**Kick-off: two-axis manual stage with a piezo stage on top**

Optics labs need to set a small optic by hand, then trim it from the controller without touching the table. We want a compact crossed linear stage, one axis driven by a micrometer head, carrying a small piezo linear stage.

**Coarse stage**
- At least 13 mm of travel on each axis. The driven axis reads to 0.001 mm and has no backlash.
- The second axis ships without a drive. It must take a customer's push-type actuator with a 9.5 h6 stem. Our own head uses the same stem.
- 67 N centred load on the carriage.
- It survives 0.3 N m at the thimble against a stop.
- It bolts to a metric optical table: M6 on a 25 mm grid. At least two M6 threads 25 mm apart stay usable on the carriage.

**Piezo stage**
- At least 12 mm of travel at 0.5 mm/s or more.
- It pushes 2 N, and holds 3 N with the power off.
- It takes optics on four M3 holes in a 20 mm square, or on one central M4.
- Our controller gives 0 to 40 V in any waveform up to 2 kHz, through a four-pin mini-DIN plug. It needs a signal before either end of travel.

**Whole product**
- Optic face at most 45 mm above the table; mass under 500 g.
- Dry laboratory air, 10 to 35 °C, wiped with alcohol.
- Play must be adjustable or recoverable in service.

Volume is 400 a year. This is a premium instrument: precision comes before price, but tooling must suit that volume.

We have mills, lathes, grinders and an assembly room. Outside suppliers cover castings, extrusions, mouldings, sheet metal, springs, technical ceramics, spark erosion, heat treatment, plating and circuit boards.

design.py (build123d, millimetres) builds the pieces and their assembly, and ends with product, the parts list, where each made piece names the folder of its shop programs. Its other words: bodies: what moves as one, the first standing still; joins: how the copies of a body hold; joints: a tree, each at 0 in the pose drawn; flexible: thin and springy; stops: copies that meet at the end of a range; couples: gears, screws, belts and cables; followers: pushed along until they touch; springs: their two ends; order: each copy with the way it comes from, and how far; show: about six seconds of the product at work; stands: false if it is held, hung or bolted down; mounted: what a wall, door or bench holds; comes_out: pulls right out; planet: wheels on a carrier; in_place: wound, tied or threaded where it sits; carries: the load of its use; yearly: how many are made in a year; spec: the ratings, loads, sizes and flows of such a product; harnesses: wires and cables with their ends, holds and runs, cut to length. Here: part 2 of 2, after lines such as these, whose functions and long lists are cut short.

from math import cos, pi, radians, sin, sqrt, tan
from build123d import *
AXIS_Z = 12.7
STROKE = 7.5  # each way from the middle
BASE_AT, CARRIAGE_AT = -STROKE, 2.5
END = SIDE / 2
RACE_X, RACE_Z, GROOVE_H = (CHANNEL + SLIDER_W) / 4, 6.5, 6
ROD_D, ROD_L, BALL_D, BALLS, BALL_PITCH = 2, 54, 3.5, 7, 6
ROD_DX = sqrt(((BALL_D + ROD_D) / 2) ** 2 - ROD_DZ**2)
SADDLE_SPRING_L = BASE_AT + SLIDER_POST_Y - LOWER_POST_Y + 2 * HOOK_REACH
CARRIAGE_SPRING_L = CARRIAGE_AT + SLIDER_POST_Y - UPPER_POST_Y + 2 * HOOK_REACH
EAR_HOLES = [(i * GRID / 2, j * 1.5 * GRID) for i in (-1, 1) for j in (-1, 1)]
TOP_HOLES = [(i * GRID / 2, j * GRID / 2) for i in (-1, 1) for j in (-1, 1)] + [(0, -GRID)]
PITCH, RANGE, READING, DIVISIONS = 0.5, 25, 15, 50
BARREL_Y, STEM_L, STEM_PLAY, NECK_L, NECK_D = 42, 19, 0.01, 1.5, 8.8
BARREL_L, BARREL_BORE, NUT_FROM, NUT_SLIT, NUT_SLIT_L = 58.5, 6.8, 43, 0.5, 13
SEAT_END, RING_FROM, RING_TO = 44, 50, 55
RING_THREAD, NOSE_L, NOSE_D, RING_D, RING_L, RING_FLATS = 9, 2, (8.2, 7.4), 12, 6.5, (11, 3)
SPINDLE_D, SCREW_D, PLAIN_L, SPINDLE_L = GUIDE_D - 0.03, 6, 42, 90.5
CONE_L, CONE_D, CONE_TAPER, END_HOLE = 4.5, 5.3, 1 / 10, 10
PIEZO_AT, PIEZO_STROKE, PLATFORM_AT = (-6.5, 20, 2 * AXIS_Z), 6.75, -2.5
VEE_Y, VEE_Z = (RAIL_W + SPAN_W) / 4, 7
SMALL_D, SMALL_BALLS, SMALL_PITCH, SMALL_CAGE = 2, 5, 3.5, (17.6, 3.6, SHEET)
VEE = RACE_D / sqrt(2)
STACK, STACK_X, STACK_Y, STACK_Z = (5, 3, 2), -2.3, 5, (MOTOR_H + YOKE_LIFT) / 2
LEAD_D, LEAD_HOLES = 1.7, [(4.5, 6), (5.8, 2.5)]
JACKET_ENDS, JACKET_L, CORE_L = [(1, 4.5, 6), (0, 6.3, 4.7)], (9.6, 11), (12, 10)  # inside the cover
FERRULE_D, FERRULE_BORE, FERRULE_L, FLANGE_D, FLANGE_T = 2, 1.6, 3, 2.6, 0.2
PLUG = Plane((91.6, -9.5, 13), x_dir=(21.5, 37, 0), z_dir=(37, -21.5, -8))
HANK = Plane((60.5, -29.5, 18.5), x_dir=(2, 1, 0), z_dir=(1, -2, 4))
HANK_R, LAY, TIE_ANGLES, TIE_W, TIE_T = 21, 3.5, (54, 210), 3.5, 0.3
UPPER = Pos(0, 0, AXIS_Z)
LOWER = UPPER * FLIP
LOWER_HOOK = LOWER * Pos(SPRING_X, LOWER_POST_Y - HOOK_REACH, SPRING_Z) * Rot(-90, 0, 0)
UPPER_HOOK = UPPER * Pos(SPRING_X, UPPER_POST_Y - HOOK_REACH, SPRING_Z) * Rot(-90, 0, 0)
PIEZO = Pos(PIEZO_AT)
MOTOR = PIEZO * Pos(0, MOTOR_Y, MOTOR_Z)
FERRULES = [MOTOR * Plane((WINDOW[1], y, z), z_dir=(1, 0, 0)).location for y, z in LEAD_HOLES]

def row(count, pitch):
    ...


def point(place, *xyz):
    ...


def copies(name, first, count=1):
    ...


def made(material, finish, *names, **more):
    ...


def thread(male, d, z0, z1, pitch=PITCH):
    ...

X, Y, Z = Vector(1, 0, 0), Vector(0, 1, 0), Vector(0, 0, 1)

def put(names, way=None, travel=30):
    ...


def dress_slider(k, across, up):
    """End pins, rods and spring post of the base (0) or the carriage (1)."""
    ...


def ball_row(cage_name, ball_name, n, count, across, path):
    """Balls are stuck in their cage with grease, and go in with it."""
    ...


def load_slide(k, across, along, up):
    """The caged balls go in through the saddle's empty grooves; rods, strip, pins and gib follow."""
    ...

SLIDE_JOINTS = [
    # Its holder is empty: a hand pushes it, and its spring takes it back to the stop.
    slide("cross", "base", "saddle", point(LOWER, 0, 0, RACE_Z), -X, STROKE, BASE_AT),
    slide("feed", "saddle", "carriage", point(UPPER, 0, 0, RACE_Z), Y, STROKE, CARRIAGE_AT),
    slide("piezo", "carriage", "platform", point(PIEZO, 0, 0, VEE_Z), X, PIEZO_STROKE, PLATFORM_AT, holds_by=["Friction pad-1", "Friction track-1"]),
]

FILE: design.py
# Each slide's first ball, its centre, its signed rolling radius, and the moving and the fixed race
ROLL_R = ROD_DX * BALL_D / (BALL_D + ROD_D)
FIRST_BALL = row(BALLS, BALL_PITCH)[0]
ROLLING = {
    "cross": ("Ball-1", point(LOWER, -RACE_X, BASE_AT / 2 + FIRST_BALL, RACE_Z), -ROLL_R, "Race rod-5", "Race rod-1"),
    "feed": (f"Ball-{2 * BALLS + 1}", point(UPPER, -RACE_X, CARRIAGE_AT / 2 + FIRST_BALL, RACE_Z), ROLL_R, "Race rod-9", "Race rod-13"),
    "piezo": ("Small ball-1", point(PIEZO, PLATFORM_AT / 2 + row(SMALL_BALLS, SMALL_PITCH)[0], -VEE_Y, VEE_Z), VEE / 2, "Platform-1", "Piezo base-1"),
}


def cage_joints(joint):
    """The balls roll, and take their cages half as far as the slide goes."""
    cages, first, at = f"{joint['name']} cages", f"{joint['name']} ball", ROLLING[joint["name"]][1]
    return [{"name": cages, "type": "slide", "on": joint["on"], "moves": cages, "at": at, "axis": joint["axis"], "range": [v / 2 for v in joint["range"]]},
            {"name": first, "type": "hinge", "on": cages, "moves": first, "at": at, "axis": Z}]


def hooks(copy, place, length, body):
    return {"copy": copy, "from": ["saddle", point(place, 0, 0, 0)], "to": [body, point(place, 0, 0, length)]}


TIES_APART = (TIE_ANGLES[0] - TIE_ANGLES[1]) % 360
SLEEVES, SLEEVE_ARC = (1215, 1602, 1745), 25
# Radius and height of each turn in the coil
TURNS = [(HANK_R + i * LAY, j * LAY / 2) for i, j in ((1, -1), (0, -1), (-1, -1), (-1, 1), (0, 1), (1, 1))]


def on_coil(degrees):
    """Place and heading of the leads, so many degrees after they pass the first tie."""
    turn, past = divmod(degrees, 360)
    (r0, z0), (r1, z1) = TURNS[turn], TURNS[min(turn + 1, len(TURNS) - 1)]
    blend = (1 - cos(pi * max(0, past - TIES_APART) / (360 - TIES_APART))) / 2
    place = Plane(HANK.location * Rot(0, 0, TIE_ANGLES[0] - degrees) * Pos(r0 + (r1 - r0) * blend, 0, z0 + (z1 - z0) * blend))
    return {"at": place.origin, "along": -place.y_dir}


def coil_run(first, last):
    """A run along the coil between two angles, with its free length."""
    way = [on_coil(a)["at"] for a in (*range(first, last - 10, 20), last)]
    return [f"m{first}", round(1.012 * sum((b - a).length for a, b in zip(way, way[1:])), 1), *way[1:-1], f"m{last}"]


def lead_harness():
    """Two thin leads, kept together by short sleeves: one drives the stack, one reads the limit switch."""
    tied = {360 * (i // 2) + TIES_APART * (i % 2): {"by": f"Twist tie-{i % 2 + 1}"} for i in range(2 * len(TURNS) - 1)}
    marks = sorted([*tied, *SLEEVES, *[a + SLEEVE_ARC for a in SLEEVES]])
    holds = {f"m{a}": on_coil(a) | tied.get(a, {}) for a in marks}
    runs = [{"via": coil_run(a, b)} | ({"cover": "grey shrink"} if a in SLEEVES else {})
            for a, b in zip(marks, marks[1:])] + [[f"m{marks[-1]}", 32.3, "plug"]]
    ends = {"plug": {"on": "Plug shell-1", "drawn": "Plug body-1", "by": "mould", "at": PLUG.origin, "out": -PLUG.z_dir}}
    # The stack's own wires share the drive lead's pads.
    ends["stack"] = {"on": "Piezo stack-1", "by": "lead", "at": point(MOTOR, STACK_X, STACK_Y, STACK_Z + STACK[2] / 2), "out": Z, "row": X, "pitch": 1.2}
    runs.append(["stack", 12, "pads1"])
    wires, cables = [["DRIVE", "stack.1", "pads1.1", "AWG32 PTFE red", 0.05], ["DRIVE_RTN", "stack.2", "pads1.2", "AWG32 PTFE black", 0.05]], []
    for k, (net, ferrule) in enumerate(zip(("DRIVE", "LIMIT"), FERRULES), 1):
        holds[f"grip{k}"] = {"by": f"Ferrule-{k}", "after": "@cover", "at": point(ferrule, 0, 0, FERRULE_L / 2 - FLANGE_T), "along": X}
        ends[f"strip{k}"] = {"by": "strip", "body": "carriage", "at": point(MOTOR, *JACKET_ENDS[k - 1]), "along": X}
        ends[f"pads{k}"] = {"board": "Board-1", "ref": f"J{k}", "out": Z}
        runs += [[f"pads{k}", CORE_L[k - 1], f"strip{k}"], [f"strip{k}", JACKET_L[k - 1], f"grip{k}", 63.5, "m0"]]
        cores = [(net, "1", "white"), (f"{net}_RTN", "2", "black")]
        wires += [[n, f"strip{k}.{p}", f"pads{k}.{p}", f"AWG32 PTFE {colour}", 0.05] for n, p, colour in cores]
        cables.append({"kind": "2x0.03 flexible cable", "d": LEAD_D, "from": "plug", "to": f"strip{k}",
                       "cores": [[n, str(2 * k - 2 + int(p)), p, colour, 0.05] for n, p, colour in cores]})
    return {"name": "Leads", "after": "Plug body-1", "ends": ends, "holds": holds, "runs": runs, "wires": wires, "cables": cables}


PLUG_NAME = "mini-DIN 4-pin moulded plug"
PER_MM = 360 / PITCH
# Backed out past the carriage's stop, the spindle leaves its pad and at last its nut, which bares the adjusting ring.
UNSCREWED = BARREL_Y + BARREL_L - (END + PLAIN_L)
product = {
    "name": "Piezo stage on a micrometer-driven crossed ball stage",
    "yearly": 400,
    "pieces": {
        **made("aluminium 6061-T6", "#2a2a2e anodised", "Base", "Saddle", "Carriage", "Cover"),
        **made("aluminium 5052-H32", "#2a2a2e anodised", "Name plate"),
        **made("brass C260", "brass", "Cage", "Small cage"),
        **made("spring steel", "steel", "Backing strip", "Saddle spring", "Carriage spring", "Pad spring"),
        **made("tool steel O1", "steel", "Gib"),
        **made("stainless steel 303", "stainless steel", "Spring post"),
        **made("free-cutting steel 11SMnPb30", "satin chrome", "Sleeve", "Thimble", "Cap"),
        **made("free-cutting steel 11SMnPb30", "satin chrome", "Barrel", threads=[
            thread(False, SCREW_D, NUT_FROM, BARREL_L), thread(True, RING_THREAD, RING_FROM, RING_TO)]),
        **made("brass C360", "brass", "Adjusting ring", threads=[thread(False, RING_THREAD, 0, RING_L - NOSE_L)]),
        **made("tool steel O1", "steel", "Spindle", threads=[thread(True, SCREW_D, PLAIN_L, SPINDLE_L - CONE_L - 1)]),
        **made("phosphor bronze", "bronze", "Guide bush"),
        **made("stainless steel 420", "stainless steel", "Piezo base", "Platform", "Motor frame"),
        **made("stainless steel 304", "stainless steel", "Rail plate", "Retainer"),
        **made("ceramic Al2O3", "white ceramic", "Friction pad", "Friction track"),
        **made("FR4", "#c8922a plastic", "Board"),
        "Race rod": {"bought": "hardened ground rod 2 x 54, 60 HRC", "material": "bearing steel 100Cr6", "finish": "steel"},
        "End pin": {"bought": "grooved pin ISO 8740 1.5x10", "material": "stainless steel 303", "finish": "stainless steel"},
        "Thrust pad": {"bought": "hardened and ground roller DIN 5402 3.5x5", "material": "bearing steel 100Cr6", "finish": "steel"},
        "Ball": {"bought": "BALL 3.5"},
        "Small ball": {"bought": "bearing ball 2 mm ISO 3290 G5, gauges -10 to +10 um in steps of 1", "material": "bearing steel 100Cr6", "finish": "chrome"},
        "Preload screw": {"bought": "ISO4026 M3x5"},
        "Clamp screw": {"bought": "ISO4762 M2.5x10", "finish": "stainless steel"},
        "Cap screw": {"bought": "ISO4762 M2.5x10", "finish": "stainless steel"},
        "Motor screw": {"bought": "ISO4762 M1.6x6", "finish": "stainless steel"},
        **{name: {"bought": f"miniature button head screw M1.6x{length}, head 2.4", "material": "stainless steel 304", "finish": "stainless steel",
                  "threads": [thread(True, 1.6, 0, -length, 0.35)]} for name, length in (("Plate screw", 3), ("Cover screw", 6))},
        "Ferrule": {"bought": "flanged crimp ferrule 2 x 3 for 1.7 cable", "material": "brass C260", "finish": "brass", "grams": 0.03},
        "Piezo stack": {"bought": "multilayer piezo stack 2x3x5, length within 5 um, 5 um at 150 V, 90 nF, with leads",
                        "material": "ceramic PZT", "finish": "green plastic", "grams": 0.3},
        "Limit magnet": {"bought": "NdFeB block magnet 10x2x1 N42, magnetised through its thickness", "material": "magnet NdFeB", "finish": "nickel", "grams": 0.15},
        "Plug body": {"bought": PLUG_NAME, "material": "PVC", "finish": "black plastic", "grams": 6},
        "Plug shell": {"bought": PLUG_NAME, "material": "brass C260", "finish": "nickel", "grams": 1},
        "Twist tie": {"bought": "plastic twist tie 3.5 wide", "material": "PVC", "finish": "black plastic", "grams": 0.1, "flexible": True},
    },
    "bodies": {
        "base": ["Base-1"],
        "saddle": ["Saddle-1", *[c for name in ("Race rod", "End pin") for first in (5, 13) for c in copies(name, first, 4)],
                   *[c for name in ("Backing strip", "Gib", "Thrust pad", "Name plate") for c in copies(name, 1, 2)],
                   *copies("Preload screw", 1, 4), "Spring post-2", "Spring post-4", "Saddle spring-1", "Carriage spring-1"],
        "carriage": ["Carriage-1", *copies("Race rod", 9, 4), *copies("End pin", 9, 4), "Spring post-3", "Clamp screw-2", "Barrel-1",
                     "Guide bush-1", "Sleeve-1", "Adjusting ring-1", "Piezo base-1", *copies("Rail plate", 1, 2),
                     *copies("Plate screw", 1, 4), "Board-1", "Motor frame-1", *copies("Motor screw", 1, 2), "Piezo stack-1",
                     "Friction pad-1", "Pad spring-1", "Cover-1", *copies("Cover screw", 1, 2), *copies("Ferrule", 1, 2),
                     "Plug body-1", "Plug shell-1", *copies("Twist tie", 1, 2)],
        "spindle": ["Spindle-1", "Thimble-1", "Cap-1", "Cap screw-1"],
        "platform": ["Platform-1", *copies("Retainer", 1, 2), *copies("Plate screw", 5, 4), "Friction track-1", "Limit magnet-1"],
        "cross cages": copies("Cage", 1, 2) + copies("Ball", 2, 2 * BALLS - 1),
        "feed cages": copies("Cage", 3, 2) + copies("Ball", 2 * BALLS + 2, 2 * BALLS - 1),
        "piezo cages": copies("Small cage", 1, 2) + copies("Small ball", 2, 2 * SMALL_BALLS - 1),
        **{f"{name} ball": [first] for name, (first, *_) in ROLLING.items()},
    },
    "joins": [
        *[[c, host, "press"] for i, host in enumerate(("Base-1", "Saddle-1", "Carriage-1", "Saddle-1"))
          for c in (*copies("End pin", 4 * i + 1, 4), f"Spring post-{i + 1}")],
        *[[c, "Saddle-1", "glue"] for name in ("Thrust pad", "Name plate") for c in copies(name, 1, 2)],
        *[[c, host, "glue"] for name, count, host in (("Preload screw", 4, "Saddle-1"), ("Motor screw", 2, "Piezo base-1"))
          for c in copies(name, 1, count)],  # screwed in with thread locker
        ["Barrel-1", "Carriage-1", "clamp"], ["Guide bush-1", "Barrel-1", "press"], ["Sleeve-1", "Barrel-1", "glue"],
        ["Thimble-1", "Spindle-1", "press"],  # a taper seat, drawn up by the cap screw
        ["Piezo base-1", "Carriage-1", "glue"],
        ["Friction track-1", "Platform-1", "glue"], ["Limit magnet-1", "Platform-1", "glue"],
        ["Limit magnet-1", "Friction track-1", "glue"], *[[c, "Cover-1", "glue"] for c in copies("Ferrule", 1, 2)],
        ["Piezo stack-1", "Motor frame-1", "glue"], ["Friction pad-1", "Motor frame-1", "glue"],
    ],
    "joints": [
        *SLIDE_JOINTS, *[joint for parent in SLIDE_JOINTS for joint in cage_joints(parent)],
        {"name": "thimble", "type": "screw", "on": "carriage", "moves": "spindle", "at": point(UPPER, 0, BARREL_Y + NUT_FROM),
         "axis": -Y, "pitch": PITCH, "range": [-UNSCREWED * PER_MM, (STROKE - CARRIAGE_AT) * PER_MM], "comes_out": True},
    ],
    "followers": [{"joint": "feed", "between": ["Spindle-1", "Thrust pad-2"], "toward": -1}],
    "couples": [{"follows": f"{name} {part}", "drive": name, "ratio": ratio, "between": [first, race], "friction": True, "planet": True}
                for name, (first, _, radius, moving, fixed) in ROLLING.items()
                for part, ratio, race in (("cages", 0.5, fixed), ("ball", 90 / pi / radius, moving))],
    "stops": [*[{"joint": "cross", "at": s * STROKE - BASE_AT, "between": ["Saddle-1", "Base-1"]} for s in (-1, 1)],
              *[{"joint": "feed", "at": s * STROKE - CARRIAGE_AT, "between": ["Carriage-1", "Saddle-1"]} for s in (-1, 1)],
              *[{"joint": "piezo", "at": s * PIEZO_STROKE - PLATFORM_AT, "between": ["Platform-1", "Piezo base-1"]} for s in (-1, 1)]],
    "springs": [hooks("Saddle spring-1", LOWER_HOOK, SADDLE_SPRING_L, "base"), hooks("Carriage spring-1", UPPER_HOOK, CARRIAGE_SPRING_L, "carriage")],
    "order": [  # each return spring is laid in slack, and drawn to its second post once its slide is closed
        put("Base-1"), *dress_slider(0, Y, -Z), put("Clamp screw-1", Y), put("Saddle spring-1", Z),
        {"group": "saddle", "steps": [
            put("Saddle-1"), put("Thrust pad-1", X), put("Thrust pad-2", Y), put("Name plate-1", -Y), put("Name plate-2", -X),
            put(["Spring post-2", *copies("End pin", 7, 2)], -Z), put(["Spring post-4", *copies("End pin", 15, 2)], Z)]},
        put("@saddle", Z), *load_slide(0, Y, X, -Z), put("Carriage spring-1", Z),
        {"group": "carriage", "steps": [put("Carriage-1"), *dress_slider(1, X, Z)]},
        put("@carriage", Z), *load_slide(1, X, Y, Z),
        {"group": "head", "steps": [
            put("Barrel-1"), put("Guide bush-1", -Y), put("Sleeve-1", -Y, 60), put("Adjusting ring-1", Y), put("Spindle-1", Y, 80),
            put("Thimble-1", Y, 50), put("Cap-1", Y), put("Cap screw-1", Y)]},
        put("@head", Y), put("Clamp screw-2", -X),
        {"group": "piezo stage", "steps": [
            put("Piezo base-1"),
            {"group": "platform", "steps": [put("Platform-1"), put("Limit magnet-1", -Y), put("Friction track-1", -Y)]},
            put("@platform", Z), *[step for n in (0, 1) for step in ball_row("Small cage", "Small ball", n, SMALL_BALLS, Y, [X * 30])],
            put(["Rail plate-1", "Retainer-1"], -X), put(copies("Plate screw", 1, 2) + copies("Plate screw", 5, 2), -X),
            put(["Rail plate-2", "Retainer-2"], X), put(copies("Plate screw", 3, 2) + copies("Plate screw", 7, 2), X),
            # A clamp on the bows opens the yoke. Stack and pad go in on a stepped plate, and yoke and notch hold them while the epoxy cures.
            {"group": "motor", "steps": [put("Motor frame-1"), put("Piezo stack-1", Z), put("Friction pad-1", Y)]},
            # The motor is screwed down with its pad on the track, so that the spring leaves the leaf hinge unbent.
            put("Board-1", Z), put("@motor", Z), put(copies("Motor screw", 1, 2), Z), put("Pad spring-1", Z),
            # The plug comes moulded on the leads; they are threaded through cover and ferrules, crimped, and then soldered
            put(["Plug body-1", "Plug shell-1"], Z),
            {"group": "cover", "steps": [put("Cover-1"), {"put": copies("Ferrule", 1, 2), "path": [X * -5, Y * 15]}]},
            put("@cover", Z), put(copies("Cover screw", 1, 2), -Z)]},
        put("@piezo stage", Z),  # tacked with epoxy at its four corners, which are cut to take it off for service
        {"put": copies("Twist tie", 1, 2), "in_place": "tied"},
    ],
    "show": [{"move": {"thimble": -8 * PER_MM}, "seconds": 2},
             *[{"move": {"piezo": to - PLATFORM_AT}, "seconds": 1.2, "steady": True} for to in (PIEZO_STROKE, -PIEZO_STROKE, PLATFORM_AT)],
             {"move": {"thimble": 0}, "seconds": 1.5}],
    "harnesses": [lead_harness()],
    "carries": [{"on": ["Carriage-1"], "newtons": 67}, {"on": ["Platform-1"], "newtons": 3}],
    "spec": {
        "mates": [["Base-1", "table holes M6", point(LOWER * Pos(0, BASE_AT), *EAR_HOLES[0], AXIS_Z), -Z],
                  ["Carriage-1", "table holes M6", point(UPPER * Pos(0, CARRIAGE_AT), *TOP_HOLES[0], AXIS_Z), Z],
                  ["Base-1", "actuator stem 9.5"], ["Platform-1", "M4"], ["Platform-1", "M3"], ["Plug shell-1", "mini-DIN 4"]],
        "work": [{"drive": "thimble", "by": "finger", "out": "feed", "travel": 2 * STROKE, "newtons": 39},
                 {"drive": "piezo", "by": "motor", "out": "piezo", "travel": 12, "newtons": 2, "rated": 3.8}],
        "loads": [{"joint": "thimble", "newton_metres": 0.3}],
        "volts": 40, "watts": 0.5, "grams": 400, "range_c": [10, 35],
    },
    "stands": False, "mounted": ["Base-1"],
}
